**Kick-off: children's unicycle with a parking stand**

Schools, clubs and parents want a unicycle that a child can learn on and that a teacher can put away without leaning it on a wall. We plan 20,000 a year, each with its stand.

**Riders.** Children about 125 to 145 cm tall, up to 60 kg. The saddle needs at least 90 mm of height adjustment. The machine must carry the whole rider on the saddle, or standing on one pedal, without permanent bending.

**Use.** Playgrounds, gym floors and pavements, with rain, puddles and sand. Learners drop it many times a day, mostly onto the ends of the saddle, and the seat covering must survive that. They also need something to hold while riding and to carry it by. Nothing should need greasing again during its life.

**Parking.** It must stay parked by itself on ground sloping 3 degrees in any direction. Nothing used for parking may be in the way of the rider's legs.

**Must fit.** The standard 18 inch tyre, size 47-355, at up to 3.5 bar, and standard 1/2 inch x 20 pedal threads, so that any cycle shop can supply spares.

**Mass.** No more than 6 kg with the stand, because children carry it.

**Cost.** Factory cost of 35 euros or less, stand included.

**Who makes it.** A maker of children's cycles that works in tube, sheet metal and plastics. Its presses take sheet up to 5 mm. The assembly staff are trained to press, screw and weld in jigs; there is nobody for skilled hand adjustment.

Please come back with a layout, the loads worked out, and a verdict on each point above.

**Design reasoning**

## What the child does to it

A 60 kg rider weighs 589 N; I design for 600 N. Three cases follow.

- **Sitting right back:** 600 N up to 130 mm behind the post gives 78 Nm.
- **Standing on one pedal:** 600 N on a 105 mm crank gives 63 Nm, in either direction, because the cranks are fixed to the wheel.
- **Landing off a kerb:** three times the weight, 1,800 N, straight down the fork.

The 105 mm crank turns foot force into 105/222.5 = 0.47 of that force at the tyre.

## Choices that set the layout

| Question | Chosen | Rejected, and why |
|---|---|---|
| Wheel | One-piece moulding | Wire spokes: at an assumed 15 minutes of lacing and truing, 20,000 wheels need 5,000 skilled hours a year. Neither the cost nor the staff allow it |
| Wheel to axle | Moulded over a knurl | A key 50 mm long and 3 mm deep in the plastic: 63 Nm / 11 mm / 150 mm² = 38 MPa, reversing. The knurl gives 1.7 MPa |
| Fork legs | Flat oval tube, 30 x 15 mm | Round 30 mm tube: for the same tyre gap, each bearing and pedal moves out 7.5 mm |
| Saddle height | Clamped plain post | Cross pin: coarse steps, and the post's play stays |
| Parking | Separate wire stand holding tyre and fork | A rack for the wheel alone: the fork turns freely on the axle, so the saddle would fall over |

## Getting 63 Nm into a plastic wheel

The axle is 22 mm in the middle, knurled over 50 mm. Shear in the plastic is 63,000 / (2π x 11² x 50) = 1.7 MPa. Sixteen crossing ribs carry the torque to the rim.

Tyre pressure pushes the rim's flanges apart, and creep in the plastic could let them spread. I join them with 140 ribs, 3.3 mm thick, across the rim's well. Those in each quarter lie along the pull of that quarter's mould slide. A rubber tape keeps the inner tube out of the pockets.

## Axle, cranks and pedals

The pedal's outer edge is 175 mm from the wheel's centre, 118 mm outside the crank's inner face, so the axle bends there with up to 71 Nm. Counting only the 13.7 mm circle inside the square, bending is 280 MPa and torsion 125 MPa, or 354 MPa combined. Mild steel at 235 MPa has no margin; tempered 42CrMo4 yields at about 700 MPa, twice what is needed. Fatigue at the square is still to be tested.

Square tapers let a nut pull each crank up free of play. The taper ends 3 mm short of the nut's seat, so there is room to draw further. The left pedal has a left-hand thread, so riding forward tightens both.

Each pedal turns on two greased acetal bushes. Its spindle is 11.8 mm at the collar: 600 N x 41 mm / 161 mm³ = 153 MPa with the foot centred, and 300 MPa at the outer edge. The first thread's root, 11.14 mm, governs: 600 x 91 / 136 = 401 MPa from the outer edge, if the collar gives no support. The steel must be hardened to class 8.8, which yields at 640 MPa; fatigue at this thread is not worked out yet.

## Fork and bearings

Two sealed 6203 bearings sit 83 mm apart. Each is held between two identical pressed halves. These stand 0.6 mm apart, so the bolts squeeze the outer ring.

The legs clear the tyre by 11 mm a side. In a landing each takes 900 N. Even with the lever taken to the fork's centreline, bending is 900 x 41.5 / 405 = 92 MPa, plus 10 MPa of compression.

## A saddle that moves and tilts

The post is 22 x 2 mm tube in a bore reamed to 22.225 mm. Closing the slotted seat tube by π x 0.225 = 0.7 mm takes up the play. A solid post would add 0.43 kg, more than half of what remains under the mass limit.

The post slides from a stop disc up to a ring mark that leaves 65 mm inserted: 108 mm of travel. Seat to lower pedal runs from about 595 to 703 mm.

Two equal clamps, one below the other, close the seat tube on the post. With its nut at 10 Nm, I estimate that one holds 2 kN, only 11% above the 1,800 N of a landing; the two hold 4 kN. Their slot is 61 mm long, so the post reaches past its end even at the ring mark. Beside the slot the tube keeps a section modulus of about 510 mm³: 78,000 / 510 = 153 MPa with the rider right back.

A curved, flanged plate joins post and saddle. Flat 5 mm sheet, the press limit, has a section modulus of 192 mm³ at the post's edge; 4 mm with flanges has about 308 mm³, so at most 78,000 / 308 = 253 MPa against a yield of 355 MPa. The saddle slides along the curve to tilt 3 degrees each way.

Moulded bumpers cover both ends of the saddle. The front one is also the handhold.

## Parking

The tyre hangs about 4 mm off the floor between two rails, so the unicycle's own weight holds the stand down. The stand's uprights meet in a loop round the far fork leg, and the machine leans 5 degrees into it. The far pedal must be turned on edge to pass between the uprights.

## Pieces and how they are made

| Pieces | Material | Process at 20,000 a year | What it asks of the shape |
|---|---|---|---|
| Wheel | PA6-GF30 | Injection moulded over the axle | Draft, thin ribs, slides for the tyre channel |
| Axle | 42CrMo4, bought tempered | Turned, milled, ground | Thread reliefs, centre holes |
| Cranks | C45 | Drop forged, machined, chromed | 4 to 5 degrees of draft, one flat parting |
| Pedal spindles | 23MnB4 | Cold headed, threads rolled, hardened | Cone between steps, fillet at the collar |
| Pedals, caps, bumpers | PP | Injection moulded | Cored hollows, draft |
| Reflectors | PC | Moulded, pegs staked hot | Air behind the prisms |
| Seat tube, crown, post, legs | S235 tube | Sawn; legs bent and coped | One section from end to end |
| Bearing holders, stop, saddle base | DC01 | Blanked and pressed | One thickness, round corners |
| Seat clamp; post plate | S235; S355 | Blanked and pressed | Four like clamp halves |
| Pad; cover | Foam; stretch vinyl | Moulded; formed and sewn | Overlapped seams |
| Post sleeve | LDPE | Blow moulded | Shallow ribs |
| Stand | S235 wire, 6 mm | Bent, resistance welded | One bend radius |

Bought: tyre, tube with valve, rim tape, bearings, bushes and fasteners. Forging, cold heading and sewing also need outside makers.

## Order of assembly

1. Mould the wheel over the axle; fit tape, tube and tyre; press on the bearings.
2. Weld the fork in a jig, ream the seat tube, weld on the stop disc, paint.
3. Set the fork on the bearings and bolt on the caps.
4. Fit cranks, nuts and dust caps, then the built-up pedals.
5. Build the saddle: studs and bolts, pad, sewn cover, bumpers.
6. Bolt on the welded post and plate, add the sleeve, insert the post and tighten both clamp nuts to 10 Nm.
7. Weld and coat the stand; park the unicycle in it.

## Verdict on the brief

| Target | Verdict |
|---|---|
| 60 kg on saddle or one pedal | To be tested. The steel sections worked out above stay below yield at 600 N; cranks and saddle base are still to be worked out; wheel and pedal bodies need loading |
| Riders 125 to 145 cm | To be tested with children |
| 90 mm of adjustment | Met: 108 mm |
| Tyre 47-355 at 3.5 bar | Size met; creep of the rim at full pressure to be tested |
| 1/2 inch x 20 pedal threads | Met |
| 6 kg with stand | Met: 5.2 kg |
| Seat covering survives falls | To be tested |
| Handhold | To be tested with children; there is finger room under the front bumper |
| Rain and sand, no regreasing | To be tested; bearings are sealed, bushes greased at assembly |
| Parked on 3 degrees | To be tested; estimated limit about 4 degrees toward the open side, as the tyre bears on the rails some 8 mm toward the loop |
| Parking gear clear of the legs | Met: the stand stays behind |
| 35 euros | Not costed. The moulded wheel and the shared pressings serve it; piece prices, labour and tooling must be added up before release |
| Sheet up to 5 mm | Met: 4 mm at most |
| No skilled adjustment | Met: no truing |

Weak spots, of which the first three stay open:

- **Kerb hit from ahead.** The legs yield at about 2 x 235 x 570 / 260 = 1.0 kN at the axle. Whether the unicycle swings away first isn't shown. The force of such a hit must be worked out, and the legs' 1.2 mm wall thickened if it passes 1.0 kN.
- **Saddle height rests on friction.** A sudden drop could throw the child, so two clamps hold the post: an estimated 4 kN with both nuts at 10 Nm, 2.2 times the 1,800 N of a landing. With one nut loose the other clamp still holds about 2 kN, which leaves little to spare. With both loose the saddle sinks. A pin through the seat tube under the post would limit the fall; it isn't in the model yet.
- **Rim creep** at full pressure is not worked out; only a long test can settle it. A spreading rim could let the tyre burst off beside a child, so before release the rim must pass that test at 3.5 bar while damp and as hot as the sun makes it, since both soften PA6.
- **Dust caps** can be pried off, by intent, to reach the crank nuts.

design.py (build123d, millimetres) builds the pieces and their assembly, and ends with product, the parts list, where each made piece names the folder of its shop programs. Its other words: bodies: what moves as one, the first standing still; joins: how the copies of a body hold; joints: a tree, each at 0 in the pose drawn; after: joints that move first; holds_by: the pair that keeps a setting, or hand, or load; lifted: off the floor for this move; stops: copies that meet at the end of a range; rolls: how it runs on the floor; order: each copy with the way it comes from, and how far; show: about six seconds of the product at work; comes_out: pulls right out; along: threaded on before the wire is fixed; bends: pressed aside as the other moves; seat: steadied by a rider; carries: the load of its use; yearly: how many are made in a year; spec: the ratings, loads, sizes and flows of such a product; turn: leaves its place by turning. Part 1 of 2:

FILE: design.py
"""Children's 18 inch unicycle with a moulded wheel, leaning in its wire stand. It rides toward +x."""
from functools import cache
from math import cos, degrees, radians, sin, sqrt, tan

from build123d import *


# Tyre, rim and wheel
TYRE_R, TREAD_BLOCKS = 222.5, 120
BEAD_R, BEAD_HALF = 177.5, 12.5  # ETRTO 355 bead seat, 25 between the flanges
RIM_R, RIM_INNER_R, WELL_R = 187, 162.5, 167
RIM_SIDE = [(RIM_INNER_R, 0), (163.3, 6.2), (169.5, 11.2), (170.3, 13.4), (173.4, 13.6),
            (173.8, 15.4), (175, 16.4), (186, 16.4), (RIM_R, 15.4)]
RIM_CHANNEL = [(RIM_R, 13.6), (186.4, 13), (BEAD_R, BEAD_HALF), (BEAD_R, 9.6), (173, 9.3), (167.5, 4.2), (WELL_R, 0)]
TIES, TIE_PITCH, TIE_T, TIE_R = 35, 6.8, 3.3, 172.5  # ribs across the well, in each quarter of the rim
TIE_TOP = [(177, 9.8), (174.2, 6.5), (172.8, 3.3), (TIE_R, 0)]  # hollow, and run out below the bead seats
TAPE_T, TAPE_SPAN = 0.5, 19  # the rim tape keeps the tube out of the pockets between the ties
TAPE_R, TAPE_TOP = TIE_R + TAPE_T, [(r + TAPE_T, z) for r, z in TIE_TOP]
PETALS, VALVE_ANGLE, WEB = 8, 125, 3.5
RIB_PATH, RIB_HALF, RIB_ROOT, RIB_TIP = [(32.8, -16.5), (88, 30.5), (162.5, 55)], 12.8, 3.3, 2.9
RIB_MERGE, RIB_MERGED, RIB_CLEFT = 125, 18, 1.7  # where two ribs run as one, for how long, and the cleft at each end
WINDOW_APEX, WINDOW_EDGE = (67.5, 0), [(86, 18.7), (108.5, 33.5), (133, 41), (147.5, 36.5), (154, 26.5), (157.3, 20), (162.3, 16.5)]
TAB_HOLE, TAB_HOLE_D = (154.5, 24), 4.2
HUB_R, HUB_HALF, HUB_WALL = 38, 28, 3.3
BOSS_R, HUB_WEB, GATE_AT, GATE_R = 14.6, 4.2, 24, 2.6
VALVE_D, VALVE_PITCH, VALVE_SEAT, VALVE_HOLE = 7.7, 0.8, 161.5, 8.5  # Dunlop valve, thread Vg 8, in an ETRTO valve hole

# Axle, measured from the middle of the wheel
BEARING_Y, BEARING_BORE, BEARING_D, BEARING_W, BEARING_CORNER = 41.5, 17, 40, 12, 0.6  # sealed bearing 6203
AXLE_D, SEAT_D, NECK_D, KNURL_Y = 22, 17.01, 16.8, 25  # the wheel is moulded onto the knurled middle
SHOULDER_Y, SEAT_END_Y = BEARING_Y - BEARING_W / 2, BEARING_Y + BEARING_W / 2
SQUARE, TAPER, TAPER_ROOT_Y, TAPER_TIP_Y, RUNOUT_R = 12.7, 2, 54, 71.5, 3  # JIS square taper
STUD_D, STUD_PITCH, AXLE_END_Y, RELIEF_D, RELIEF_W = 10, 1.25, 83.5, 8.3, 2.15  # M10 x 1.25
CENTRE_DEEP = 2.5  # 60 degree centre holes

# Cranks, measured from the inner face
CRANK_Y, CRANK_LENGTH = 57, 105
CRANK_HIGH, ARM_T, EYE_T = 30, 10, 15
HEAD_D, EYE_D, ARM_W, FORGE_DRAFT = 33, 23, 20, 5
CRANK_PARTING = CRANK_HIGH - ARM_T / 2
NUT_SEAT, CRANK_NUT_HIGH = 17.5, 8  # the nut can draw the crank 3 further up the taper
EXTRACTOR_D, EXTRACTOR_PITCH, EXTRACTOR_DEEP = 22, 1, 7  # M22 x 1 for a crank extractor
CREST_D, CAP_GROOVE_D, CAP_GROOVE_W = EXTRACTOR_D - EXTRACTOR_PITCH, 23.4, 3  # the thread's crests; the groove
PEDAL_THREAD, PEDAL_PITCH, SPOT_D, PEDAL_SEAT = 12.7, 1.27, 18, CRANK_HIGH - 1  # pedal thread 1/2 inch x 20
MOUTH_DEEP = 2  # the pedal hole's mouth clears the plain neck behind the spindle's rolled thread, so that its collar seats
SOCKET_PILOT, DUST_CAP_D, PRY_W, PRY_HIGH = 13, 24, 7, 0.9
ARROW_R, ARROW_ARC, ARROW_BARB, ARROW_W, ARROW_DEEP = 27, 18, 2.5, 1, 0.3  # an arc about the pedal's eye

# Pedals, measured along the spindle from the crank
THREAD_LONG, COLLAR_D, COLLAR_FLATS, COLLAR_HIGH, ROOT_R = 14, 17.5, 15, 8.5, 1.5
LEFT_GROOVE_D, LEFT_GROOVE_W = 16.5, 1.5  # the usual sign of a left-hand thread
SPINDLE_SHOULDER, SPINDLE_END, SPINDLE_THREAD = 76, 86.5, 6
PEDAL_W, PEDAL_T, PEDAL_END, PEDAL_FRAME = 70, 24, 89, 10
INNER_BUSH, OUTER_BUSH, BUSH_WALL = (12, 20, 17), (8, 15, 15), 1  # bore, flange and length of ISO 3547 flanged bushes
PEDAL_PLAY, END_PLAY, BUSH_TIGHT = 0.2, 0.4, 0.1  # on the journals, at each end, and in the bushes' seats
JOURNALS = [(INNER_BUSH[0] - PEDAL_PLAY, 27), (OUTER_BUSH[0] - PEDAL_PLAY, 59)]  # (diameter, where the cone meets it)
PEDAL_START, PEDAL_FLOOR = COLLAR_HIGH + END_PLAY + BUSH_WALL, SPINDLE_SHOULDER - END_PLAY - BUSH_WALL
PEDAL_MID = (PEDAL_START + PEDAL_END) / 2
GROOVES, GROOVE_PITCH, GROOVE_W, GROOVE_DEEP = 5, 3.9, 2.6, 6.5
BARREL_R, RECESS_D, PEDAL_CAP_D = 8.2, 19, 22
CATCH_W, CATCH_DEEP, CATCH_HOOK = 6, 8, 0.45  # for dust caps and pedal caps
REFLECTOR_L, REFLECTOR_H, REFLECTOR_T, REFLECTOR_X = 42, 14, 3, 28.5
PRISM, PRISM_ROWS, PRISM_COLUMNS, PRISM_ROOM = 3, 4, 19, 1.3  # cube corners: their side, and the hollow that they stand in
PEG_D, PEG_HOLE, PEG_SPAN, PEG_HEAD_D, PEG_HEAD_T = 3, 3.2, 36, 5, 1.2
PEG_GRIP = REFLECTOR_X - PEDAL_W / 2 + PEDAL_FRAME

# Fork
HOLDER_T, HOLDER_L, EAR_HIGH, HOLDER_GAP, LIP_R = 2, 71, 8, 0.6, 15
HOLDER_W = BEARING_W + 0.3 + 2 * HOLDER_T  # the lips lie 0.15 off each face of the outer ring
HOLDER_BOLT_X, HOLDER_HOLE = 27.5, 5.5
HOLDER_R = BEARING_D / 2 + HOLDER_T
LEG_W, LEG_T, LEG_WALL, LEG_CORNER = 30, 15, 1.2, 7  # flat oval tube
LEG_START, LEG_BEND_Z, LEG_BEND, LEG_BEND_R, LEG_TOP = 14, 220, 55, 45, 22
CROWN_D, CROWN_WALL, CROWN_Z, CROWN_HIGH = 32, 3.4, 462, 40
TUBE_D, TUBE_WALL, TUBE_TOP = 25, 1.5, 635
TUBE_BORE = 22.225  # reamed to 7/8 inch after welding
SLOT_W, SLOT_LONG = 3, 61
STOP_D, STOP_T, DRAIN_D = 27, 2, 4  # the disc under the crown
CLAMP_T, CLAMP_HIGH, CLAMP_BOLT_X, CLAMP_BEAD, CLAMP_SEAM = 2.5, 20, -19, 0.6, 0.2
LUG_Y, CLAMP_SLIT, CLAMP_SQUARE = 12.5, 3, 8.6  # the square takes the neck of a DIN 603 M8 bolt
CLAMP_R, CLAMP_Z = TUBE_D / 2 + CLAMP_T, TUBE_TOP - CLAMP_HIGH / 2
CLAMP_PITCH = 22  # from the upper clamp down to the lower; one alone would barely hold the post in a landing
POST_D, POST_WALL, POST_LONG, POST_INSERTED, MARK_R, MARK_DEEP = 22, 2, 215, 65, 1, 0.2
SLEEVE_ROOT, SLEEVE_CREST, SLEEVE_WALL, SLEEVE_PITCH, SLEEVE_RIBS = 12.2, 14.8, 0.5, 4, 18
CUFF_BORE, CUFF_LONG = POST_D - 0.7, 10  # the sleeve's upper end is stretched onto the post

# Saddle: s runs along its underside from the post, heights stand square to that line
SADDLE_Z, SADDLE_R, REAR_TILT, FRONT_TILT = 709, 195, -19, 42
REAR_S, FRONT_S = SADDLE_R * radians(REAR_TILT), SADDLE_R * radians(FRONT_TILT)
TAIL, NOSE = (-69.5, 58, 44.5, 8.5, 20), (154, 41, 50, 1.5, 10.5)  # round ends: s, radius, seam, its rise to the tip, crown
WAIST = [(-50, 56.5, 44.3, 65), (-30, 52.5, 44.5, 64.5), (-10, 47.5, 45, 64),
         (10, 44, 45.3, 63.5), (30, 42, 45.8, 63), (50, 41.3, 46.5, 62.5), (70, 41, 47.5, 62.3),
         (92, 41, 48.5, 62.3), (114, 41, 49.2, 62.3), (135, 41, 49.7, 61.7)]  # s, half width, seam, top
SPINE_ENDS = (TAIL[0] - TAIL[1] - 25, NOSE[0] + NOSE[1] + 25)
COVER_T, SEAM_LAP, TURN_UNDER, SIDE_LEAN = 1, 6, 15, 0.04  # the sides lap the top panel, and are turned under the base
BASE_T, CHANNEL_HIGH, CHANNEL_TOP, CHANNEL_FOOT, BASE_BEND_R = 2, 15, 22.5, 28, 3
EDGE_HIGH, EDGE_R, EDGE_DRAFT, EDGE_RUN_OUT = 8, 4, 5, 3  # the base's long edges are turned up into the foam
PLATE_T, PLATE_L, PLATE_W, PLATE_HIGH, PLATE_BOLT_S, SADDLE_TILT = 4, 98, 46, 13, 33, 3  # the tilt is in degrees each way
BOLT_Y, BOLT_HOLE, REAR_CUP, FRONT_CUP = 9, 6.6, (28,), (1, 18)  # rows of studs
PLATE_UNDER = CHANNEL_HIGH - PLATE_T
BOLT_S, STUD_S = (-PLATE_BOLT_S, PLATE_BOLT_S), (REAR_S - REAR_CUP[0], *(FRONT_S + x for x in FRONT_CUP))
CHANNEL_ENDS = (STUD_S[0] + 4, STUD_S[-1] - 4)
POST_END = SADDLE_Z + CHANNEL_HIGH - 0.5 - POST_LONG
BOLT_D, BOLT_LONG = 6, 16  # M6 carriage bolts for the post, press-in studs for the bumpers
BUMPER_WALL, BUMPER_FLOOR, BUMPER_GAP = 3.3, 4, 0.2
REAR_EDGE = [(13, -BUMPER_FLOOR), (18.5, 32), (75, 41)]
FRONT_EDGE = [(9, -BUMPER_FLOOR), (22.5, 29.5), (58, 33.8)]
GRIP_DROOP, GRIP_R, GRIP_X, GRIP_CROWN_R = 11.5, 44.6, 37.5, 60
GRIP_UNDER, GRIP_RIDGE, GRIP_SLOPE = [(50, -BUMPER_FLOOR), (95, -21)], (69, 28), 57

# Stand: the tyre hangs between its two rails, clear of the floor, and the far leg leans in the loop at its top
LEAN, PARKED_HIGH = 5, 4
PARKED = Pos(0, 0, PARKED_HIGH) * Rot(-LEAN, 0, 0)
WIRE_D, WIRE_BEND_R, CROSSBAR_L = 6, 9, 152
RAIL_X, TOE_Y, RIDGE_Y, RAMP = 69, -39, 15, 11  # each rail rises from its toe to a ridge behind the tyre's middle
CROSSBAR_ALONG = (19.4, 42)  # up the ramps, from the front and from the rear
HEEL, KNEE = (90, 155, WIRE_D / 2), (32, 87, 338)  # the knees lie behind the upper pedal's corners
HORN, LOOP = (20.5, 25, 396), (19.5, BEARING_Y + (LEG_T + WIRE_D) / 2, 423)  # knee, horn and loop lean with the fork
STAND_PIVOT, STAND_DIP, STAND_AWAY = [0, 900, LOOP[2]], 1, 300

UP = (Align.CENTER, Align.CENTER, Align.MIN)
DOWN = (Align.CENTER, Align.CENTER, Align.MAX)


def turned(outline):
    """A body of revolution about z from (radius, z) corners."""
    with BuildPart() as body:
        with BuildSketch(Plane.XZ):
            Polygon(*outline, align=None)
        revolve(axis=Axis.Z)
    return body.part


def both_sides(half):
    """A section that is symmetric about z = 0, from its upper half."""
    return half + [(r, -z) for r, z in reversed(half) if z]


def tube(d, wall, length):
    with BuildPart() as piece:
        with BuildSketch():
            Circle(d / 2)
            Circle(d / 2 - wall, mode=Mode.SUBTRACT)
        extrude(amount=length)
    return piece.part


# ---- Wheel: the axle lies along z, the valve on +x

def wheel_rib():
    """One curved rib from hub ring to rim."""
    with BuildPart() as rib:
        with BuildLine() as path:
            straight = Line(*RIB_PATH[:2])
            TangentArc(*RIB_PATH[1:], tangent=straight % 1)
        with BuildSketch(Plane(straight @ 0, x_dir=(0, 0, 1), z_dir=straight % 0)):
            Polygon((0, -RIB_ROOT / 2), (RIB_HALF, -RIB_TIP / 2), (RIB_HALF, RIB_TIP / 2), (0, RIB_ROOT / 2), (-RIB_HALF, RIB_TIP / 2),
                    (-RIB_HALF, -RIB_TIP / 2), align=None)
        sweep(path=path.wire())
    return rib.part


def rib_clefts():
    with BuildPart() as clefts:
        with BuildSketch():
            with GridLocations(RIB_MERGED + 16, 0, 2, 1):
                SlotOverall(16, RIB_CLEFT - 0.4)
        extrude(amount=RIB_HALF + 1, both=True, taper=-0.9)
    return clefts.part


def wheel_web():
    """The flat web with petal windows, kite openings and two pierced tabs."""
    with BuildSketch() as window:
        with BuildLine():
            Spline(WINDOW_APEX, *WINDOW_EDGE[:5])
            ThreePointArc(*WINDOW_EDGE[4:])
            Polyline(WINDOW_EDGE[-1], (RIM_INNER_R + 1, 0), WINDOW_APEX)
        make_face()
        mirror(about=Plane.XZ)
    with BuildSketch() as tabs:
        with BuildLine():
            Polyline((149, 36), (144.5, 28), (144.5, 21), (155, 18), (163.3, 8), (160, 36), close=True)
        make_face()
        fillet(tabs.vertices().group_by(Axis.X)[0], 3.5)
        fillet(tabs.vertices().sort_by_distance((155, 18))[0], 12)
        mirror(about=Plane.XZ)
    with BuildSketch() as web:
        Circle(RIM_INNER_R + 2)
        with PolarLocations(0, PETALS):
            add(window.sketch, mode=Mode.SUBTRACT)
        with PolarLocations(0, PETALS, 180 / PETALS):
            Polygon((39, 0), (48.4, -20), (92, -6.2), (92, 6.2), (48.4, 20), align=None, mode=Mode.SUBTRACT)
        add(tabs.sketch, rotation=180)
        with Locations((-TAB_HOLE[0], TAB_HOLE[1]), (-TAB_HOLE[0], -TAB_HOLE[1])):
            Circle(TAB_HOLE_D / 2, mode=Mode.SUBTRACT)
    return web.sketch


def well_ties():
    """They hold the flanges together against the tyre's pressure; those of a quarter lie along the way that its slide draws."""
    across = [(k - (TIES - 1) / 2) * TIE_PITCH for k in range(TIES)]
    with BuildPart(mode=Mode.PRIVATE) as tie:
        with BuildSketch(Plane.YZ.offset(-6)):
            Rectangle(TIE_T + 0.3, 2 * BEAD_HALF)
        extrude(amount=20, taper=1)
    with BuildPart() as ties:
        with Locations(*[(sqrt(WELL_R ** 2 - y ** 2), y) for y in across]):
            add(tie.part)
        add(turned(both_sides([(WELL_R - 1, 6), (BEAD_R - 2, 11), *TIE_TOP])), mode=Mode.INTERSECT)
    return ties.part


@cache
def make_wheel():
    rib, skin = wheel_rib(), HUB_WEB / 2
    with BuildPart(mode=Mode.PRIVATE) as spokes:
        with PolarLocations(0, PETALS):
            add([rib, rib.mirror(Plane.XZ)])
        with PolarLocations(RIB_MERGE, PETALS, 180 / PETALS):
            add(rib_clefts(), mode=Mode.SUBTRACT)
        extrude(wheel_web(), WEB / 2, dir=(0, 0, 1), both=True)
        add(turned(both_sides([(HUB_R - 1, 15), (175, 15), (172, 11), (166, 6.5), (164.5, 0)])), mode=Mode.INTERSECT)
    with BuildPart() as wheel:
        add([spokes.part, turned(both_sides(RIM_SIDE + RIM_CHANNEL)),
             turned(both_sides([(HUB_R + 0.3, 0), (HUB_R - 0.2, HUB_HALF - 0.8), (HUB_R - 1, HUB_HALF), (HUB_R - 2.5, HUB_HALF),
                                (HUB_R + 0.3 - HUB_WALL, WEB / 2), (BOSS_R, skin), (BOSS_R - 0.6, HUB_HALF), (AXLE_D / 2, HUB_HALF)]))])
        with PolarLocations(0, PETALS, 180 / PETALS):
            add(hub_rib())
        with PolarLocations(0, 4):
            add(well_ties())
        with Locations((GATE_AT, 0, -HUB_HALF)):
            Cone(GATE_R, GATE_R + 0.4, HUB_HALF, align=UP)  # the sprue's stub
        with BuildSketch(Plane.YZ.offset(VALVE_SEAT)):
            Circle(6)
        extrude(amount=3.5)
        with Locations(Plane.YZ.offset(WELL_R)):
            Cone(VALVE_HOLE / 2, VALVE_HOLE / 2 + 0.2, 16, mode=Mode.SUBTRACT)
    return wheel.part


def hub_rib():
    with BuildPart() as rib:
        with BuildSketch(Plane.YZ.offset(BOSS_R - 1.5)):
            Polygon((1.4, 0), (1, HUB_HALF - 2), (-1, HUB_HALF - 2), (-1.4, 0), (-1, 2 - HUB_HALF), (1, 2 - HUB_HALF), align=None)
        extrude(amount=HUB_R - BOSS_R - 0.5, dir=(1, 0, 0))
    return rib.part


def square_half(y):
    """Half the width of the square taper at y."""
    return SQUARE / 2 + (TAPER_TIP_Y - y) * tan(radians(TAPER))


def make_axle():
    """One piece of bar that is sold quenched and tempered, at 30 HRC; nothing is welded to it."""
    stud, tip = STUD_D / 2, TAPER_TIP_Y
    with BuildPart() as axle:
        add(turned(both_sides([(AXLE_D / 2, SHOULDER_Y), (SEAT_D / 2, SHOULDER_Y), (SEAT_D / 2, SEAT_END_Y + 0.5),
                               (NECK_D / 2, SEAT_END_Y + 1), (NECK_D / 2, tip - 0.5), (NECK_D / 2 - 0.5, tip), (RELIEF_D / 2, tip),
                               (RELIEF_D / 2, tip + RELIEF_W), (stud, tip + RELIEF_W), (stud, AXLE_END_Y - 1), (stud - 1, AXLE_END_Y),
                               (CENTRE_DEEP * tan(radians(30)), AXLE_END_Y), (0, AXLE_END_Y - CENTRE_DEEP)][::-1])))
        with BuildPart(mode=Mode.PRIVATE) as flat:
            with BuildSketch(Plane.XZ):
                with Locations(Location((square_half(TAPER_ROOT_Y), TAPER_ROOT_Y), TAPER) * Pos(RUNOUT_R, 9)):
                    SlotCenterToCenter(18, 2 * RUNOUT_R, rotation=90)
            extrude(amount=AXLE_D / 2, both=True)
        with PolarLocations(0, 4):
            add([flat.part, flat.part.mirror(Plane.XY)], mode=Mode.SUBTRACT)
    return axle.part


def casing(inset):
    """The room inside the tyre, the rim and its tape, less inset all round."""
    (slope_r, slope_z), (bed_r, bed_z) = TAPE_TOP[-3:-1]
    with BuildSketch(Plane.XZ) as room:
        with BuildLine():
            Polyline((TAPE_R + inset, 0), (bed_r + inset, bed_z - inset / 2), (slope_r + inset / 2, slope_z - inset),
                     (BEAD_R, 9.5 - inset), (188, 10 - inset))
            ThreePointArc((188, 10 - inset), (201, 19.8 - inset), (212.5 - inset / 2, 15.5 - inset))
            TangentArc((TYRE_R - 4 - inset, 0), (212.5 - inset / 2, 15.5 - inset), tangent=(0, 1))
            mirror(about=Plane.XZ)
        make_face()
    return room.sketch


@cache
def make_tyre():
    with BuildPart() as tyre:
        with BuildSketch(Plane.XZ):
            with BuildLine():
                Polyline((BEAD_R, 0), (BEAD_R, BEAD_HALF), (186.4, 13), (RIM_R + 0.2, 13.4), (RIM_R + 0.4, 16))
                ThreePointArc((RIM_R + 0.4, 16), (195, 21.2), (204, 22.4))
                Polyline((204, 22.4), (204.5, 23), (205.5, 22.9), (206, 22.2), (211, 20.4), (212, 21))
                TangentArc((TYRE_R, 0), (212, 21), tangent=(0, 1))
                mirror(about=Plane.XZ)
            make_face()
            with Locations((TYRE_R - 0.4, 4), (TYRE_R - 0.4, -4), (TYRE_R - 2, 10), (TYRE_R - 2, -10)):
                Rectangle(2.4, 1.4, mode=Mode.SUBTRACT)
            with Locations((BEAD_R, 0)):
                Rectangle(8, 19, mode=Mode.SUBTRACT)
        revolve(axis=Axis.Z)
        revolve(casing(0), Axis.Z, mode=Mode.SUBTRACT)
        with PolarLocations(TYRE_R - 4.6, TREAD_BLOCKS):
            with Locations(Pos(0, 0, 17.5) * Rot(0, 42, 0), Pos(0, 0, -17.5) * Rot(0, -42, 0)):
                Box(10, 2.4, 4.6, mode=Mode.SUBTRACT)
    return tyre.part


def make_rim_tape():
    with BuildPart() as tape:
        add(turned(both_sides(TIE_TOP[::-1] + TAPE_TOP)))
        Cylinder(RIM_R, TAPE_SPAN, mode=Mode.INTERSECT)
        with Locations(Plane.YZ.offset(TAPE_R)):
            Cylinder(VALVE_HOLE / 2, 6, mode=Mode.SUBTRACT)
    return tape.part


def make_inner_tube():
    # As inflated
    with BuildPart() as inner:
        revolve(casing(0.02), Axis.Z)
        revolve(casing(1), Axis.Z, mode=Mode.SUBTRACT)
        with Locations(Plane.YZ.offset(TAPE_R)):
            Cylinder(VALVE_D / 2, 6, mode=Mode.SUBTRACT)
    return inner.part


def make_valve():
    """From the foot in the tube toward the hub: threaded stem, then the core's pump thread."""
    r, foot = VALVE_D / 2, VALVE_SEAT - TAPE_R - 1.3
    with BuildPart() as valve:
        add(turned([(1.2, foot - 1.5), (4.3, foot - 1.5), (4.3, foot), (r, foot), (r, 18), (2.6, 18), (2.6, 25), (1.2, 25)]))
    return valve.part


def make_valve_collar():
    with BuildPart() as collar:
        add(turned([(VALVE_D / 2, 0), (4.8, 0), (4.8, 2.2), (4.4, 2.6), (4.8, 3), (4.8, 5.5), (4, 6.5), (2.7, 6.5), (2.7, 5),
                    (VALVE_D / 2, 5)]))
    return collar.part


def make_valve_nut():
    with BuildPart() as nut:
        with BuildSketch():
            RegularPolygon(5, 6, major_radius=False)
            Circle(VALVE_D / 2, mode=Mode.SUBTRACT)
        extrude(amount=3)
    return nut.part

def make_valve_cap():
    with BuildPart() as cap:
        Cone(4, 3.2, 8.5, align=UP)
        Cylinder(2.6, 6.5, align=UP, mode=Mode.SUBTRACT)
    return cap.part

# ---- Cranks and pedals: z points away from the wheel, the arm along +x

@cache
def crank_forging():
    with BuildSketch(Plane.XY.offset(CRANK_PARTING)) as outline:
        Circle(HEAD_D / 2)
        Polygon((0, -ARM_W / 2 - 1), (CRANK_LENGTH, 1 - ARM_W / 2), (CRANK_LENGTH, ARM_W / 2 - 1), (0, ARM_W / 2 + 1), align=None)
        with Locations((CRANK_LENGTH, 0)):
            Circle(EYE_D / 2)
        fillet(outline.vertices().filter_by(lambda v: 5 < v.X < CRANK_LENGTH and abs(v.Y) > 5), 40)
    with BuildPart() as forging:
        extrude(outline.sketch, ARM_T / 2, both=True, taper=FORGE_DRAFT)
        faces = forging.faces().filter_by(Plane.XY)
        fillet(faces.edges(), 2)
        add(turned([(0, 0), (HEAD_D / 2 - 4.2, 0), (HEAD_D / 2 - 2.7, 1.5), (HEAD_D / 2 - 1.1, CRANK_PARTING), (0, CRANK_PARTING)]))
        with Locations((CRANK_LENGTH, 0, CRANK_HIGH - EYE_T)):
            r, high = EYE_D / 2, EYE_T - ARM_T / 2
            add(turned([(0, 0), (r - 2.4, 0), (r - 1.6, 0.8), (r - 0.9, high), (0, high)]))
    return forging.part


def arrow_points(hand):
    """Tail, tip and the ends of the two barbs; hand is 1 on the right crank and -1 on the left."""
    tail, tip = (Pos(CRANK_LENGTH, 0) * Rot(0, 0, 180 + way * hand * ARROW_ARC / 2) * Pos(ARROW_R, 0) for way in (1, -1))
    barbs = [tip * Rot(0, 0, hand * 90 + a) * Pos(ARROW_BARB, 0) for a in (-35, 35)]
    return [place.position for place in (tail, tip, *barbs)]


def make_crank(hand):
    """Its arrow shows which way the pedal tightens and, with the crank down, points the way of riding."""
    tail, tip, *barbs = arrow_points(hand)
    with BuildPart() as crank:
        add(crank_forging())
        with BuildSketch():
            Rectangle(2 * square_half(CRANK_Y), 2 * square_half(CRANK_Y))
        extrude(amount=NUT_SEAT, taper=TAPER, mode=Mode.SUBTRACT)
        Hole(SOCKET_PILOT / 2)
        with Locations((0, 0, NUT_SEAT)):
            Cylinder(CREST_D / 2, CRANK_HIGH, align=UP, mode=Mode.SUBTRACT)
        with Locations((0, 0, CRANK_HIGH)):  # the thread stops short of the groove, and the dust cap hooks behind the land between
            Cylinder(EXTRACTOR_D / 2, EXTRACTOR_DEEP, align=DOWN, mode=Mode.SUBTRACT)
        with Locations((0, 0, CRANK_HIGH - CATCH_DEEP)):
            Cylinder(CAP_GROOVE_D / 2, CAP_GROOVE_W, align=DOWN, mode=Mode.SUBTRACT)
        with Locations((CRANK_LENGTH, 0, CRANK_HIGH)):
            CounterBoreHole(PEDAL_THREAD / 2, SPOT_D / 2, CRANK_HIGH - PEDAL_SEAT)
        with Locations((CRANK_LENGTH, 0, PEDAL_SEAT)):
            Cylinder(SOCKET_PILOT / 2, MOUTH_DEEP, align=DOWN, mode=Mode.SUBTRACT)
        with BuildSketch(Plane.XY.offset(CRANK_HIGH)):
            SlotArc(Edge.make_three_point_arc(tail, (CRANK_LENGTH - ARROW_R, 0), tip), ARROW_W)
            for barb in barbs:
                SlotCenterPoint((tip + barb) / 2, barb, ARROW_W)
        extrude(amount=-ARROW_DEEP, mode=Mode.SUBTRACT)
    return crank.part


def make_crank_nut():
    with BuildPart() as nut:
        Cylinder(9.5, 1.5, align=UP)
        with BuildSketch():
            RegularPolygon(7, 6, major_radius=False)
        extrude(amount=CRANK_NUT_HIGH)
        Hole(STUD_D / 2)
    return nut.part


def snap_cap(flange_d, high, bore_d, ramp):
    """Its flange lies on z = 0; a short skirt centres it in the bore, and two legs catch with hooks whose backs rise by ramp."""
    r, barb = bore_d / 2 - 0.15, bore_d / 2 + CATCH_HOOK
    hook = -CATCH_DEEP - (CATCH_HOOK if ramp else 0.2)
    tip = hook - 2
    with BuildPart() as cap:
        add(turned([(r - 1.15, 0), (r - 1, tip), (r - 0.2, tip), (barb, hook - 0.3), (barb, hook), (r - 0.05, hook + ramp), (r - 0.05, 0)]))
        with BuildSketch():
            Rectangle(CATCH_W - 0.6, flange_d + 2)
        extrude(amount=tip, taper=1.5, mode=Mode.INTERSECT)
        add(turned([(0, 0), (r - 1.4, 0), (r - 1.3, -2), (r - 0.3, -2), (r, -1.2), (r, 0), (flange_d / 2, 0), (flange_d / 2 - 0.05, high),
                    (0, high)]))
        fillet(cap.edges().group_by(Axis.Z)[-1].filter_by(GeomType.CIRCLE), high * 0.4)
    return cap.part


def make_dust_cap():
    """Its hooks pass the extractor thread's crests; their backs slope at 45 degrees, so a blade under its rim's flat pries it off."""
    with BuildPart() as cap:
        add(snap_cap(DUST_CAP_D, 2, CREST_D, CATCH_HOOK + 0.2))
        with Locations((EXTRACTOR_D / 2 + 0.3, 0, 0)):
            Box(2, DUST_CAP_D, 6, align=(Align.MIN, Align.CENTER, Align.CENTER), mode=Mode.SUBTRACT)
        with Locations((CREST_D / 2 - 0.1, 0, 0)):
            Box(2, PRY_W, PRY_HIGH, align=(Align.MIN, Align.CENTER, Align.MIN), mode=Mode.SUBTRACT)
    return cap.part


def make_pedal_cap():
    """Its square hooks catch in the notches of the pedal's barrel, and are pressed free through them."""
    return snap_cap(PEDAL_CAP_D, 1.6, RECESS_D, 0)


def spindle_outline(thread_r, end_r):
    """The spindle's half section."""
    (inner_d, inner_z), (outer_d, outer_z) = JOURNALS
    neck, end_neck = (PEDAL_THREAD - 0.65 * PEDAL_PITCH) / 2, (SPINDLE_THREAD - 0.65) / 2
    corners = [(0, -THREAD_LONG), (neck - 0.6, -THREAD_LONG), (thread_r, 1 - THREAD_LONG), (thread_r, -PEDAL_PITCH), (neck, -PEDAL_PITCH),
               (neck, 0), (COLLAR_D / 2, 0), (COLLAR_D / 2, COLLAR_HIGH), (inner_d / 2, COLLAR_HIGH), (inner_d / 2, inner_z),
               (outer_d / 2, outer_z), (outer_d / 2, SPINDLE_SHOULDER), (end_neck, SPINDLE_SHOULDER), (end_neck, SPINDLE_SHOULDER + 1),
               (end_r, SPINDLE_SHOULDER + 1), (end_r, SPINDLE_END - 0.8), (end_neck - 0.4, SPINDLE_END), (0, SPINDLE_END)]
    return list(dict.fromkeys(corners))


def make_spindle(hand):
    with BuildPart() as spindle:
        add(turned(spindle_outline(PEDAL_THREAD / 2, SPINDLE_THREAD / 2)))
        fillet(spindle.edges().filter_by(GeomType.CIRCLE).sort_by_distance((0, 0, COLLAR_HIGH + 1))[0], ROOT_R)
        with Locations((COLLAR_FLATS / 2 + 2, 0, 0), (-COLLAR_FLATS / 2 - 2, 0, 0)):
            Box(4, COLLAR_D, 2 * COLLAR_HIGH, align=UP, mode=Mode.SUBTRACT)
        if hand < 0:
            with Locations((0, 0, (COLLAR_HIGH - LEFT_GROOVE_W) / 2)):
                add(ring(LEFT_GROOVE_D, COLLAR_D + 1, LEFT_GROOVE_W), mode=Mode.SUBTRACT)
    return spindle.part


def make_bush(bore, flange_d, length):
    """A plain bearing, greased as it is fitted; its flange, from z = 0, takes the end thrust."""
    r, seat = bore / 2, bore / 2 + BUSH_WALL
    with BuildPart() as bush:
        add(turned([(r + 0.8, 0), (flange_d / 2, 0), (flange_d / 2, BUSH_WALL), (seat, BUSH_WALL), (seat, length - 0.8), (seat - 0.4, length),
                    (r, length), (r, 0.8)]))
    return bush.part


def pedal_bore():
    """The seats of the two bushes, and the recess for the nut."""
    inner, outer = ((bush[0] - BUSH_TIGHT) / 2 + BUSH_WALL for bush in (INNER_BUSH, OUTER_BUSH))
    (_, inner_z), (_, outer_z), recess = *JOURNALS, RECESS_D / 2
    return turned([(0, COLLAR_HIGH), (inner, COLLAR_HIGH), (inner, inner_z), (outer, outer_z), (outer, PEDAL_FLOOR),
                   (recess - 0.2, PEDAL_FLOOR), (recess, PEDAL_END - CATCH_DEEP - 1), (recess, PEDAL_END + 1), (0, PEDAL_END + 1)])


def catch_notches():
    with BuildPart() as notches:
        with BuildSketch(Plane.XZ):
            with Locations((0, PEDAL_END - CATCH_DEEP - 2.2)):
                Rectangle(CATCH_W, 4)
        extrude(amount=PEDAL_T, both=True, taper=-1)
    return notches.part


@cache
def make_pedal():
    """A platform round the barrel that holds the bushes; the foot stands on +y or -y."""
    length, half = PEDAL_END - PEDAL_START, PEDAL_T / 2
    deck = Plane((0, 0, PEDAL_MID), x_dir=(1, 0, 0), z_dir=(0, -1, 0))
    with BuildSketch(deck) as frame:
        RectangleRounded(PEDAL_W, length, 11)
    with BuildSketch(deck) as window:
        RectangleRounded(PEDAL_W - 2 * PEDAL_FRAME, length - 2 * PEDAL_FRAME, 3)
    with BuildPart(mode=Mode.PRIVATE) as groove:
        with BuildSketch(deck):
            Rectangle(PEDAL_W + 2, length + 2)
            RectangleRounded(PEDAL_W - 2 * GROOVE_DEEP, length - 2 * GROOVE_DEEP, 6, mode=Mode.SUBTRACT)
            Rectangle(PEDAL_W + 4, REFLECTOR_L + 5, mode=Mode.SUBTRACT)
            Rectangle(PEDAL_CAP_D + 1, length, align=(Align.CENTER, Align.MIN), mode=Mode.SUBTRACT)
        extrude(amount=GROOVE_W, both=True)
        with BuildSketch(Plane.YZ):
            drafted = [(GROOVE_W, PEDAL_START - 2), (GROOVE_W - 1.2, PEDAL_MID), (GROOVE_W, PEDAL_END + 2)]
            Polygon(*[(side * w / 2, z) for side in (1, -1) for w, z in drafted[::side]], align=None)
        extrude(amount=PEDAL_W, both=True, mode=Mode.INTERSECT)
    with BuildPart() as pedal:
        extrude(frame.sketch, half, both=True, taper=1.5)
        chamfer(pedal.faces().filter_by(Plane.XZ).edges(), 0.8)
        extrude(window.sketch, half, both=True, taper=-1, mode=Mode.SUBTRACT)
        with GridLocations(0, GROOVE_PITCH, 1, GROOVES):
            add(groove.part, mode=Mode.SUBTRACT)
        add(turned([(0, PEDAL_START), (BARREL_R + 2, PEDAL_START), (BARREL_R + 2.2, PEDAL_START + PEDAL_FRAME + 1),
                    (BARREL_R + 1.2, JOURNALS[0][1]), (BARREL_R - 0.6, PEDAL_FLOOR - 7), (11.3, PEDAL_FLOOR - 1), (11.3, PEDAL_END - 7),
                    (0, PEDAL_END - 7)]))
        for side in (1, -1):
            for end in (1, -1):
                with BuildSketch(deck):
                    with Locations((side * 16.5, end * 7)):
                        Rectangle(21, 2, rotation=side * end * 22)
                extrude(amount=half - 3, both=True, taper=1)
            with BuildSketch(Plane.YZ.offset(side * REFLECTOR_X)):
                with Locations((0, PEDAL_MID)):
                    Rectangle(REFLECTOR_H + 0.4, REFLECTOR_L + 0.4)
            extrude(amount=8, dir=(side, 0, 0), taper=-1, mode=Mode.SUBTRACT)
            with Locations(Plane.YZ.offset(side * (REFLECTOR_X - 2))):
                with Locations((0, PEDAL_MID - PEG_SPAN / 2), (0, PEDAL_MID + PEG_SPAN / 2)):
                    Cylinder(PEG_HOLE / 2, 5, mode=Mode.SUBTRACT)
            with BuildSketch(deck.offset(side * half)):
                with GridLocations(PEDAL_W - PEDAL_FRAME, 14, 2, 5):
                    Rectangle(5, 2.5)
                with GridLocations(44, length - PEDAL_FRAME, 2, 2):
                    Circle(1.8)
            extrude(amount=side * 1.2)
        add([pedal_bore(), catch_notches()], mode=Mode.SUBTRACT)
    return pedal.part


def prism_places():
    """Triangles that tile the reflector's back, pointing in turn to +x and -x."""
    row = PRISM * sqrt(3) / 2
    for i in range(PRISM_ROWS):
        for k in range(PRISM_COLUMNS):
            way = (-1) ** (i + k)
            yield Location(((i - (PRISM_ROWS - 1) / 2 - way / 6) * row, (k - (PRISM_COLUMNS - 1) / 2) * PRISM / 2, PRISM_ROOM), 90 - way * 90)


@cache
def reflector_lens():
    """Its back is a field of cube corners, with air behind them, inside a rim that lies on the pedal."""
    side = PRISM - 0.1
    with BuildPart(mode=Mode.PRIVATE) as prism:
        with BuildSketch() as foot:
            RegularPolygon(side / sqrt(3), 3)
        loft([foot.face(), Vertex(0, 0, -side / sqrt(6))])
    with BuildPart() as lens:
        Box(REFLECTOR_H, REFLECTOR_L, REFLECTOR_T, align=UP)
        chamfer(lens.faces().sort_by(Axis.Z)[-1].edges(), 0.6)
        Box(PRISM_ROWS * PRISM * sqrt(3) / 2 + 0.4, (PRISM_COLUMNS + 1) * PRISM / 2 + 0.4, PRISM_ROOM, align=UP, mode=Mode.SUBTRACT)
        with Locations(*prism_places()):
            add(prism.part)
    return lens.part


def make_reflector():
    """Its pegs pass through the pedal's frame and are staked hot."""
    with BuildPart() as reflector:
        add(reflector_lens())
        with GridLocations(0, PEG_SPAN, 1, 2):
            Cylinder(PEG_D / 2, PEG_GRIP, align=DOWN)
            with Locations((0, 0, -PEG_GRIP)):
                Cylinder(PEG_HEAD_D / 2, PEG_HEAD_T, align=DOWN)
    return reflector.part


# ---- Fork

def holder_form(inset, bottom):
    """The bearing holder's outside (inset 0) or inside, down to z = bottom."""
    with BuildPart() as form:
        with BuildSketch(Plane.XZ) as side:
            Circle(HOLDER_R - inset)
            Rectangle(HOLDER_L + 10, 2 * (EAR_HIGH - inset))
            fillet(side.vertices().filter_by(lambda v: abs(v.X) < HOLDER_R and v.Y > 1), 3 + inset)
        extrude(amount=HOLDER_W, both=True)
        with BuildSketch(Plane.XY.offset(bottom)):
            RectangleRounded(HOLDER_L - 2 * inset, HOLDER_W - 2 * inset, 7 - inset)
        extrude(amount=2 * HOLDER_R, mode=Mode.INTERSECT)
        upper = form.edges().filter_by(lambda e: e.bounding_box().min.Z > bottom + 1)
        across = upper.filter_by(Axis.Y).filter_by(lambda e: e.length > HOLDER_W - 2 * inset - 0.1)
        fillet(upper - across, BEARING_CORNER + HOLDER_T - inset)
    return form.part


@cache
def make_holder():
    """Half a bearing housing, restruck to the outer ring's corners, with a lip at each of its faces; holder and cap are the same pressing."""
    with BuildPart() as holder:
        add(holder_form(0, HOLDER_GAP / 2))
        add(holder_form(HOLDER_T, 0), mode=Mode.SUBTRACT)
        Cylinder(LIP_R, 2 * HOLDER_W, rotation=(90, 0, 0), mode=Mode.SUBTRACT)
        with GridLocations(2 * HOLDER_BOLT_X, 0, 2, 1):
            Hole(HOLDER_HOLE / 2)
    return holder.part


def make_leg():
    """From the bearing's centre up and over toward +y; coped to the holder and to the crown."""
    with BuildPart() as leg:
        with BuildLine(Plane.YZ) as path:
            straight = Line((0, LEG_START), (0, LEG_BEND_Z))
            bend = CenterArc((LEG_BEND_R, LEG_BEND_Z), LEG_BEND_R, 180, -LEG_BEND)
            PolarLine(bend @ 1, LEG_TOP, 90 - LEG_BEND)
        with BuildSketch(Plane.XY.offset(LEG_START)):
            RectangleRounded(LEG_W, LEG_T, LEG_CORNER)
            RectangleRounded(LEG_W - 2 * LEG_WALL, LEG_T - 2 * LEG_WALL, LEG_CORNER - LEG_WALL, mode=Mode.SUBTRACT)
        sweep(path=path.wire())
        Cylinder(HOLDER_R, 2 * LEG_T, rotation=(90, 0, 0), mode=Mode.SUBTRACT)
        with Locations((0, BEARING_Y, LEG_BEND_Z)):
            Cylinder(CROWN_D / 2, 2 * LEG_BEND_R, align=UP, mode=Mode.SUBTRACT)
    return leg.part


def make_crown():
    return tube(CROWN_D, CROWN_WALL, CROWN_HIGH)


def make_seat_tube():
    """Its top is at z = 0, the slot at the rear."""
    with BuildPart() as seat_tube:
        with Locations((0, 0, CROWN_Z - TUBE_TOP)):
            add(tube(TUBE_D, (TUBE_D - TUBE_BORE) / 2, TUBE_TOP - CROWN_Z))
        with BuildSketch(Plane.YZ):
            SlotOverall(2 * SLOT_LONG, SLOT_W, rotation=90)
        extrude(amount=-TUBE_D, mode=Mode.SUBTRACT)
    return seat_tube.part


def make_post_stop():
    """It stops the post above the tyre and keeps the spray out of the seat tube."""
    return ring(DRAIN_D, STOP_D, STOP_T)


def clamp_form(inset):
    """The clamp's outside (inset 0) or inside: a band with a bead that fades out at the sides, and a cupped ear."""
    with BuildPart() as form:
        with BuildSketch(Plane.XZ):
            with Locations((CLAMP_BOLT_X + 7, 0)):
                SlotCenterToCenter(14, CLAMP_HIGH - 2 * inset)
        extrude(amount=LUG_Y - inset, both=True)
        fillet(form.faces().filter_by(Plane.XZ).edges(), CLAMP_T + 1 - inset)
        Cylinder(CLAMP_R - inset, 3 * CLAMP_HIGH)
        with Locations((CLAMP_BEAD, 0, 0)):
            Torus(CLAMP_R - 6, 6 - inset)
    return form.part


@cache
def make_clamp():
    """Its front is welded to the seat tube; the bolt draws the ears together over the slot."""
    with BuildPart() as clamp:
        add(clamp_form(0))
        add(clamp_form(CLAMP_T), mode=Mode.SUBTRACT)
        with Locations((0, CLAMP_SEAM / 2, 0)):
            Box(5 * CLAMP_R, 2 * CLAMP_R, CLAMP_HIGH, align=(Align.CENTER, Align.MIN, Align.CENTER), mode=Mode.INTERSECT)
        Box(3 * CLAMP_R, CLAMP_SLIT, CLAMP_HIGH, align=(Align.MAX, Align.CENTER, Align.CENTER), mode=Mode.SUBTRACT)
        with Locations((CLAMP_BOLT_X, LUG_Y, 0)):
            Box(CLAMP_SQUARE, 2 * CLAMP_T + 0.2, CLAMP_SQUARE, mode=Mode.SUBTRACT)
    return clamp.part


# ---- Post and saddle

def make_post():
    """The ring marks how far it must stay in the tube; it comes into sight between clamp and sleeve."""
    with BuildPart() as post:
        add(tube(POST_D, POST_WALL, POST_LONG))
        chamfer(post.edges().group_by(Axis.Z)[0].sort_by(SortBy.RADIUS)[-1], 0.5)
        with Locations((0, 0, POST_INSERTED)):
            Torus(POST_D / 2 - MARK_DEEP + MARK_R, MARK_R, mode=Mode.SUBTRACT)
    return post.part


SLEEVE_LONG = SADDLE_Z + PLATE_UNDER - TUBE_TOP


def sleeve_outline(inset):
    rib = [(SLEEVE_ROOT, -1.75), (SLEEVE_CREST, -0.5), (SLEEVE_CREST, 0.5), (SLEEVE_ROOT, 1.75)]
    ribs = [(r - inset, (k + 0.6) * SLEEVE_PITCH + z - z / abs(z) * inset * 0.6) for k in range(SLEEVE_RIBS) for r, z in rib]
    cuff = CUFF_BORE / 2 + SLEEVE_WALL - inset
    return [(SLEEVE_ROOT - inset, 0), *ribs, (cuff, SLEEVE_LONG - CUFF_LONG), (cuff, SLEEVE_LONG)]


def make_sleeve():
    """A bellows that hangs from the post by its cuff: it rises with the saddle, and folds up when the saddle is lowered."""
    with BuildPart() as sleeve:
        add(turned(sleeve_outline(0) + sleeve_outline(SLEEVE_WALL)[::-1]))
    return sleeve.part


def spine(s):
    """The place at s on the saddle's underside: an arc with a straight at each end."""
    on_arc = min(max(s, REAR_S), FRONT_S)
    return Pos(0, 0, SADDLE_R) * Rot(0, -degrees(on_arc / SADDLE_R), 0) * Pos(s - on_arc, 0, -SADDLE_R)


def spine_path(rear, front):
    with BuildLine() as path:
        Line(spine(rear).position, spine(REAR_S).position)
        ThreePointArc(spine(REAR_S).position, (0, 0, 0), spine(FRONT_S).position)
        Line(spine(FRONT_S).position, spine(front).position)
    return path.wire()


def saddle_rows(inset):
    """(s, half width, seam, top) from tail to nose, less inset all round."""
    def round_end(end, way, angles):
        s, r, seam, rise, crown = end
        for a in map(radians, angles):
            edge = seam + rise * cos(a) ** 2
            yield s + way * (r - inset) * cos(a), (r - inset) * sin(a), edge, edge + crown * sin(a) ** 1.5

    waist = [(s, w - inset, seam, top) for s, w, seam, top in WAIST]
    return [*round_end(TAIL, -1, (4, 21, 38, 55, 72, 90)), *waist, *round_end(NOSE, 1, (90, 68, 47, 26, 5))]


@cache
def crowned_body(depth):
    """What the top panel covers, from its outside (depth 0) or further in."""
    sections = []
    for s, w, seam, top in saddle_rows(COVER_T + depth):
        foot, stitch = (w, -depth), ((1 - SIDE_LEAN) * w, seam - 0.5 - 0.85 * depth)
        crest = top - 0.95 * depth
        shoulder = (0.68 * w, stitch[1] + 0.68 * (crest - stitch[1]))
        with BuildLine(Plane.YZ) as section:
            Polyline(*[(-y, z) for y, z in (stitch, foot)], foot, stitch)
            Spline(stitch, shoulder, (0, crest), *[(-y, z) for y, z in (shoulder, stitch)])
        sections.append(section.wire().moved(spine(s)))
    return Solid.make_loft(sections)


@cache
def band_body(inset, bottom, above_seam):
    """What the side panels wrap, with round lower edges."""
    sections = []
    for s, w, seam, _ in saddle_rows(inset):
        top = seam + above_seam
        with BuildSketch(Plane.YZ) as section:
            Polygon(*[(side * w * (1 - SIDE_LEAN * z / seam), z) for side in (1, -1) for z in (bottom, top)[::side]], align=None)
            fillet(section.vertices().group_by(Axis.Y)[0], max(EDGE_R + COVER_T - abs(inset), 1) * min(w / 20, 1))
        sections.append(section.sketch.wire().moved(spine(s)))
    return Solid.make_loft(sections)


def layer(low, high):
    """A wide slab that follows the saddle's underside."""
    with BuildPart() as slab:
        with BuildSketch(spine(SPINE_ENDS[0]) * Location(Plane.YZ)):
            with Locations((0, (low + high) / 2)):
                Rectangle(160, high - low)
        sweep(path=spine_path(*SPINE_ENDS))
    return slab.part

@cache
def below_base(lift):
    """All that lies under the base's lower face, or under the face lift above it: a flat rim round a channel with round ends."""
    shift, (rear, front) = lift * tan(radians(35)), CHANNEL_ENDS
    with BuildSketch(Plane.YZ) as half:
        Polygon((0, -100), (120, -100), (120, COVER_T + lift), (CHANNEL_FOOT + shift, COVER_T + lift),
                (CHANNEL_TOP + shift, CHANNEL_HIGH + lift), (0, CHANNEL_HIGH + lift), align=None)
        fillet(half.vertices().sort_by_distance((CHANNEL_TOP, CHANNEL_HIGH))[0], BASE_BEND_R + lift)
        fillet(half.vertices().sort_by_distance((CHANNEL_FOOT, COVER_T))[0], BASE_BEND_R + BASE_T - lift)
    end, hat = revolve(half.sketch, Axis.Z, 180), half.sketch + half.sketch.mirror(Plane.XZ)
    with BuildPart() as solid:
        sweep(spine(rear) * hat, spine_path(rear, front))
        add([spine(rear) * end, spine(front) * Rot(0, 0, 180) * end])
    return solid.part


@cache
def trough(lift):
    """The room between the base's turned-up edges, over its lower face or over the face lift above it."""
    sections, floor = [], COVER_T + lift - 0.2
    tail = [(TAIL[0] - beyond, TAIL[1] - EDGE_RUN_OUT) for beyond in (80, 58, 38, 18)]
    nose = [(NOSE[0] + beyond, NOSE[1] - EDGE_RUN_OUT) for beyond in (15, 36, 60)]
    for s, w, *_ in [*tail, TAIL, *WAIST, NOSE, *nose]:
        edge = w * (1 - SIDE_LEAN * EDGE_HIGH / TAIL[2]) - COVER_T - lift - 0.1
        with BuildSketch(Plane.YZ) as section:
            Polygon(*[(side * (edge + (z - EDGE_HIGH) * tan(radians(EDGE_DRAFT))), z) for side in (1, -1) for z in (floor, 30)[::side]],
                    align=None)
            fillet(section.vertices().group_by(Axis.Y)[0], EDGE_R - lift)
        sections.append(section.sketch.wire().moved(spine(s)))
    return Solid.make_loft(sections)


@cache
def under_base(lift, high):
    """below_base, and all that lies outside the edges, up to high."""
    with BuildPart() as solid:
        add(layer(-5, high))
        add(trough(lift), mode=Mode.SUBTRACT)
        add(below_base(lift))
    return solid.part


def bolt_places(along):
    return [spine(s) * Pos(0, y, CHANNEL_HIGH) for s in along for y in (-BOLT_Y, BOLT_Y)]


@cache
def make_base():
    """The cover is drawn round its turned-up edges and glued under its rim; the bumpers guard its ends."""
    ends, sides = saddle_rows(COVER_T + 2.5), saddle_rows(COVER_T + 0.1)
    edge = [((spine(s) * Pos(0, 0, EDGE_HIGH - 2)).position.X, w) for s, w, *_ in ends[:5] + sides[5:-4] + ends[-4:]]
    with BuildPart() as base:
        add(under_base(BASE_T, EDGE_HIGH))
        add(under_base(0, EDGE_HIGH + 5), mode=Mode.SUBTRACT)
        with BuildSketch(Plane.XY.offset(-10)):
            with BuildLine():
                Spline(*edge)
                Polyline(edge[-1], (edge[-1][0], 0), (edge[0][0], 0), edge[0])
            make_face()
            mirror(about=Plane.XZ)
        extrude(amount=150, mode=Mode.INTERSECT)
        with Locations(*[(place * Pos(0, 0, BASE_T / 2)).position for place in bolt_places(BOLT_S)]):
            Box(BOLT_HOLE + 0.4, BOLT_HOLE, 4 * BASE_T, mode=Mode.SUBTRACT)
        with Locations(*bolt_places(STUD_S)):
            Cylinder(BOLT_D / 2, 4 * BASE_T, mode=Mode.SUBTRACT)
    return base.part


@cache
def make_pad():
    # Foam between base and cover
    with BuildPart() as pad:
        add(crowned_body(COVER_T))
        add(under_base(BASE_T, EDGE_HIGH), mode=Mode.SUBTRACT)
    return pad.part


@cache
def make_cover():
    """The top panel; its seam allowance lies inside the side panels, which are top-stitched to it."""
    with BuildPart() as cover:
        add(crowned_body(0))
        add([crowned_body(COVER_T), band_body(-COVER_T, -3, -SEAM_LAP)], mode=Mode.SUBTRACT)
    return cover.part


@cache
def make_cover_side(side):
    """The side panel on +y (1) or -y (-1); the two meet in upright seams at nose and tail."""
    with BuildPart() as panel:
        add(band_body(0, 0, 0))
        add(band_body(COVER_T, COVER_T, 3), mode=Mode.SUBTRACT)
        add(band_body(TURN_UNDER, -3, 3), mode=Mode.SUBTRACT)
        split(bisect_by=Plane.XZ, keep=Keep.BOTTOM if side > 0 else Keep.TOP)
    return panel.part


def plate_form(inset):
    """The post plate's outside (inset 0) or inside: a channel, open below, that follows the saddle's curve."""
    with BuildPart() as form:
        with BuildSketch(Plane.YZ):
            with Locations((0, CHANNEL_HIGH - 20)):
                RectangleRounded(PLATE_W - 2 * inset, 40 - 2 * inset, PLATE_T + 3.5 - inset)
        revolve(axis=Axis((0, 0, SADDLE_R), (0, 1, 0)), revolution_arc=22)
        mirror(about=Plane.YZ)
    return form.part


def tilt_slots():
    """The centres and the length of the plate's slots, whose ends stop the bolts at full tilt."""
    bolt, tilt = PLATE_BOLT_S / SADDLE_R, radians(SADDLE_TILT)
    near = (SADDLE_R - CHANNEL_HIGH) * sin(bolt - tilt) - BOLT_D / 2
    far = (SADDLE_R - PLATE_UNDER) * sin(bolt + tilt) + BOLT_D / 2
    return [(way * (near + far) / 2, y) for way in (-1, 1) for y in (-BOLT_Y, BOLT_Y)], far - near


def make_plate():
    """Its flanges stiffen it; the saddle tilts by sliding along its curve."""
    slots, length = tilt_slots()
    with BuildPart() as plate:
        add(plate_form(0))
        add(plate_form(PLATE_T), mode=Mode.SUBTRACT)
        add(layer(CHANNEL_HIGH - PLATE_HIGH, CHANNEL_HIGH + 1), mode=Mode.INTERSECT)
        Box(PLATE_L, 2 * PLATE_W, 4 * CHANNEL_HIGH, mode=Mode.INTERSECT)
        Hole(POST_D / 2 + 0.1)
        with Locations(*slots):
            Box(length, BOLT_HOLE, 4 * CHANNEL_HIGH, mode=Mode.SUBTRACT)
    return plate.part


def make_stud(d=BOLT_D, length=BOLT_LONG):
    with BuildPart() as stud:
        Cylinder(d / 2, length, align=UP)
        chamfer(stud.edges().sort_by(Axis.Z)[-1], d / 10)
    return stud.part


def make_carriage_bolt(d, length, head_d, head, neck):
    with BuildPart() as bolt:
        with BuildSketch(Plane.XZ):
            with BuildLine():
                Polyline((0, head), (0, 0), (head_d / 2, 0), (head_d / 2, 0.6))
                TangentArc((0, head), (head_d / 2, 0.6), tangent=(1, 0))
            make_face()
        revolve(axis=Axis.Z)
        add(make_stud(d, length).mirror(Plane.XY))
        Box(d, d, neck, align=DOWN)
    return bolt.part


# ---- Bumpers: x runs outward along the straight end of the saddle

def round_nose(x, r, bottom, top, draft, plane=Plane.XY):
    """A body with parallel sides and a round end about x; it narrows upward by draft."""
    with BuildPart() as body:
        with BuildSketch(plane.offset(bottom)):
            with Locations((x - 50, 0)):
                SlotCenterToCenter(100, 2 * r)
        extrude(amount=top - bottom, taper=draft)
    return body.part


def side_cut(corners, radii):
    """A prism across the saddle, from a side outline with some corners rounded."""
    with BuildPart() as prism:
        with BuildSketch(Plane.XZ) as side:
            Polygon(*corners, align=None)
            for corner, r in radii:
                fillet(side.vertices().sort_by_distance(corner)[0], r)
        extrude(amount=100, both=True)
    return prism.part


def nut_cup(rows, wall):
    """The cup that reaches up to the base and holds two nuts in each row; wall 0 gives its hollow."""
    with BuildPart() as cup:
        with BuildSketch(Plane.XY.offset(-1 if wall else -BUMPER_FLOOR - 1)):
            with Locations(((rows[0] + rows[-1]) / 2, 0)):
                RectangleRounded(rows[-1] - rows[0] + 16 + 2 * wall, 2 * BOLT_Y + 16 + 2 * wall, 7.9 + wall)
        extrude(amount=CHANNEL_HIGH + 1 if wall else PLATE_UNDER + BUMPER_FLOOR + 1, taper=1)
        if wall:
            fillet(cup.faces().sort_by(Axis.Z)[-1].edges(), 1.5)
        else:
            with Locations(*[(x, y, PLATE_UNDER) for x in rows for y in (-BOLT_Y, BOLT_Y)]):
                Cylinder(BOLT_HOLE / 2, 2 * PLATE_T + 1)
    return cup.part


def tongue(x0, x1):
    with BuildPart() as body:
        with BuildSketch(Plane.XY.offset(-BUMPER_FLOOR)):
            with Locations(((x0 + x1) / 2, 0)):
                RectangleRounded(x1 - x0, 2 * CHANNEL_FOOT, 4)
        extrude(amount=BUMPER_FLOOR, taper=1)
    return body.part


TAIL_X, NOSE_X = REAR_S - TAIL[0], NOSE[0] - FRONT_S


@cache
def make_rear_bumper():
    r = TAIL[1] + BUMPER_GAP
    with BuildPart() as bumper:
        add(round_nose(TAIL_X, r + BUMPER_WALL, -BUMPER_FLOOR, 45, -1.2))
        fillet(bumper.faces().sort_by(Axis.Z)[0].edges(), 6)
        add(round_nose(TAIL_X, r, 0, 46, -0.8), mode=Mode.SUBTRACT)
        add(side_cut([*REAR_EDGE, (75, -10), (13, -10)], [(REAR_EDGE[1], 13)]), mode=Mode.INTERSECT)
        add([tongue(9, 20), nut_cup(REAR_CUP, 2.4)])
        add(nut_cup(REAR_CUP, 0), mode=Mode.SUBTRACT)
    return bumper.part


GRIP_PLANE = Plane.XY.rotated((0, GRIP_DROOP, 0))
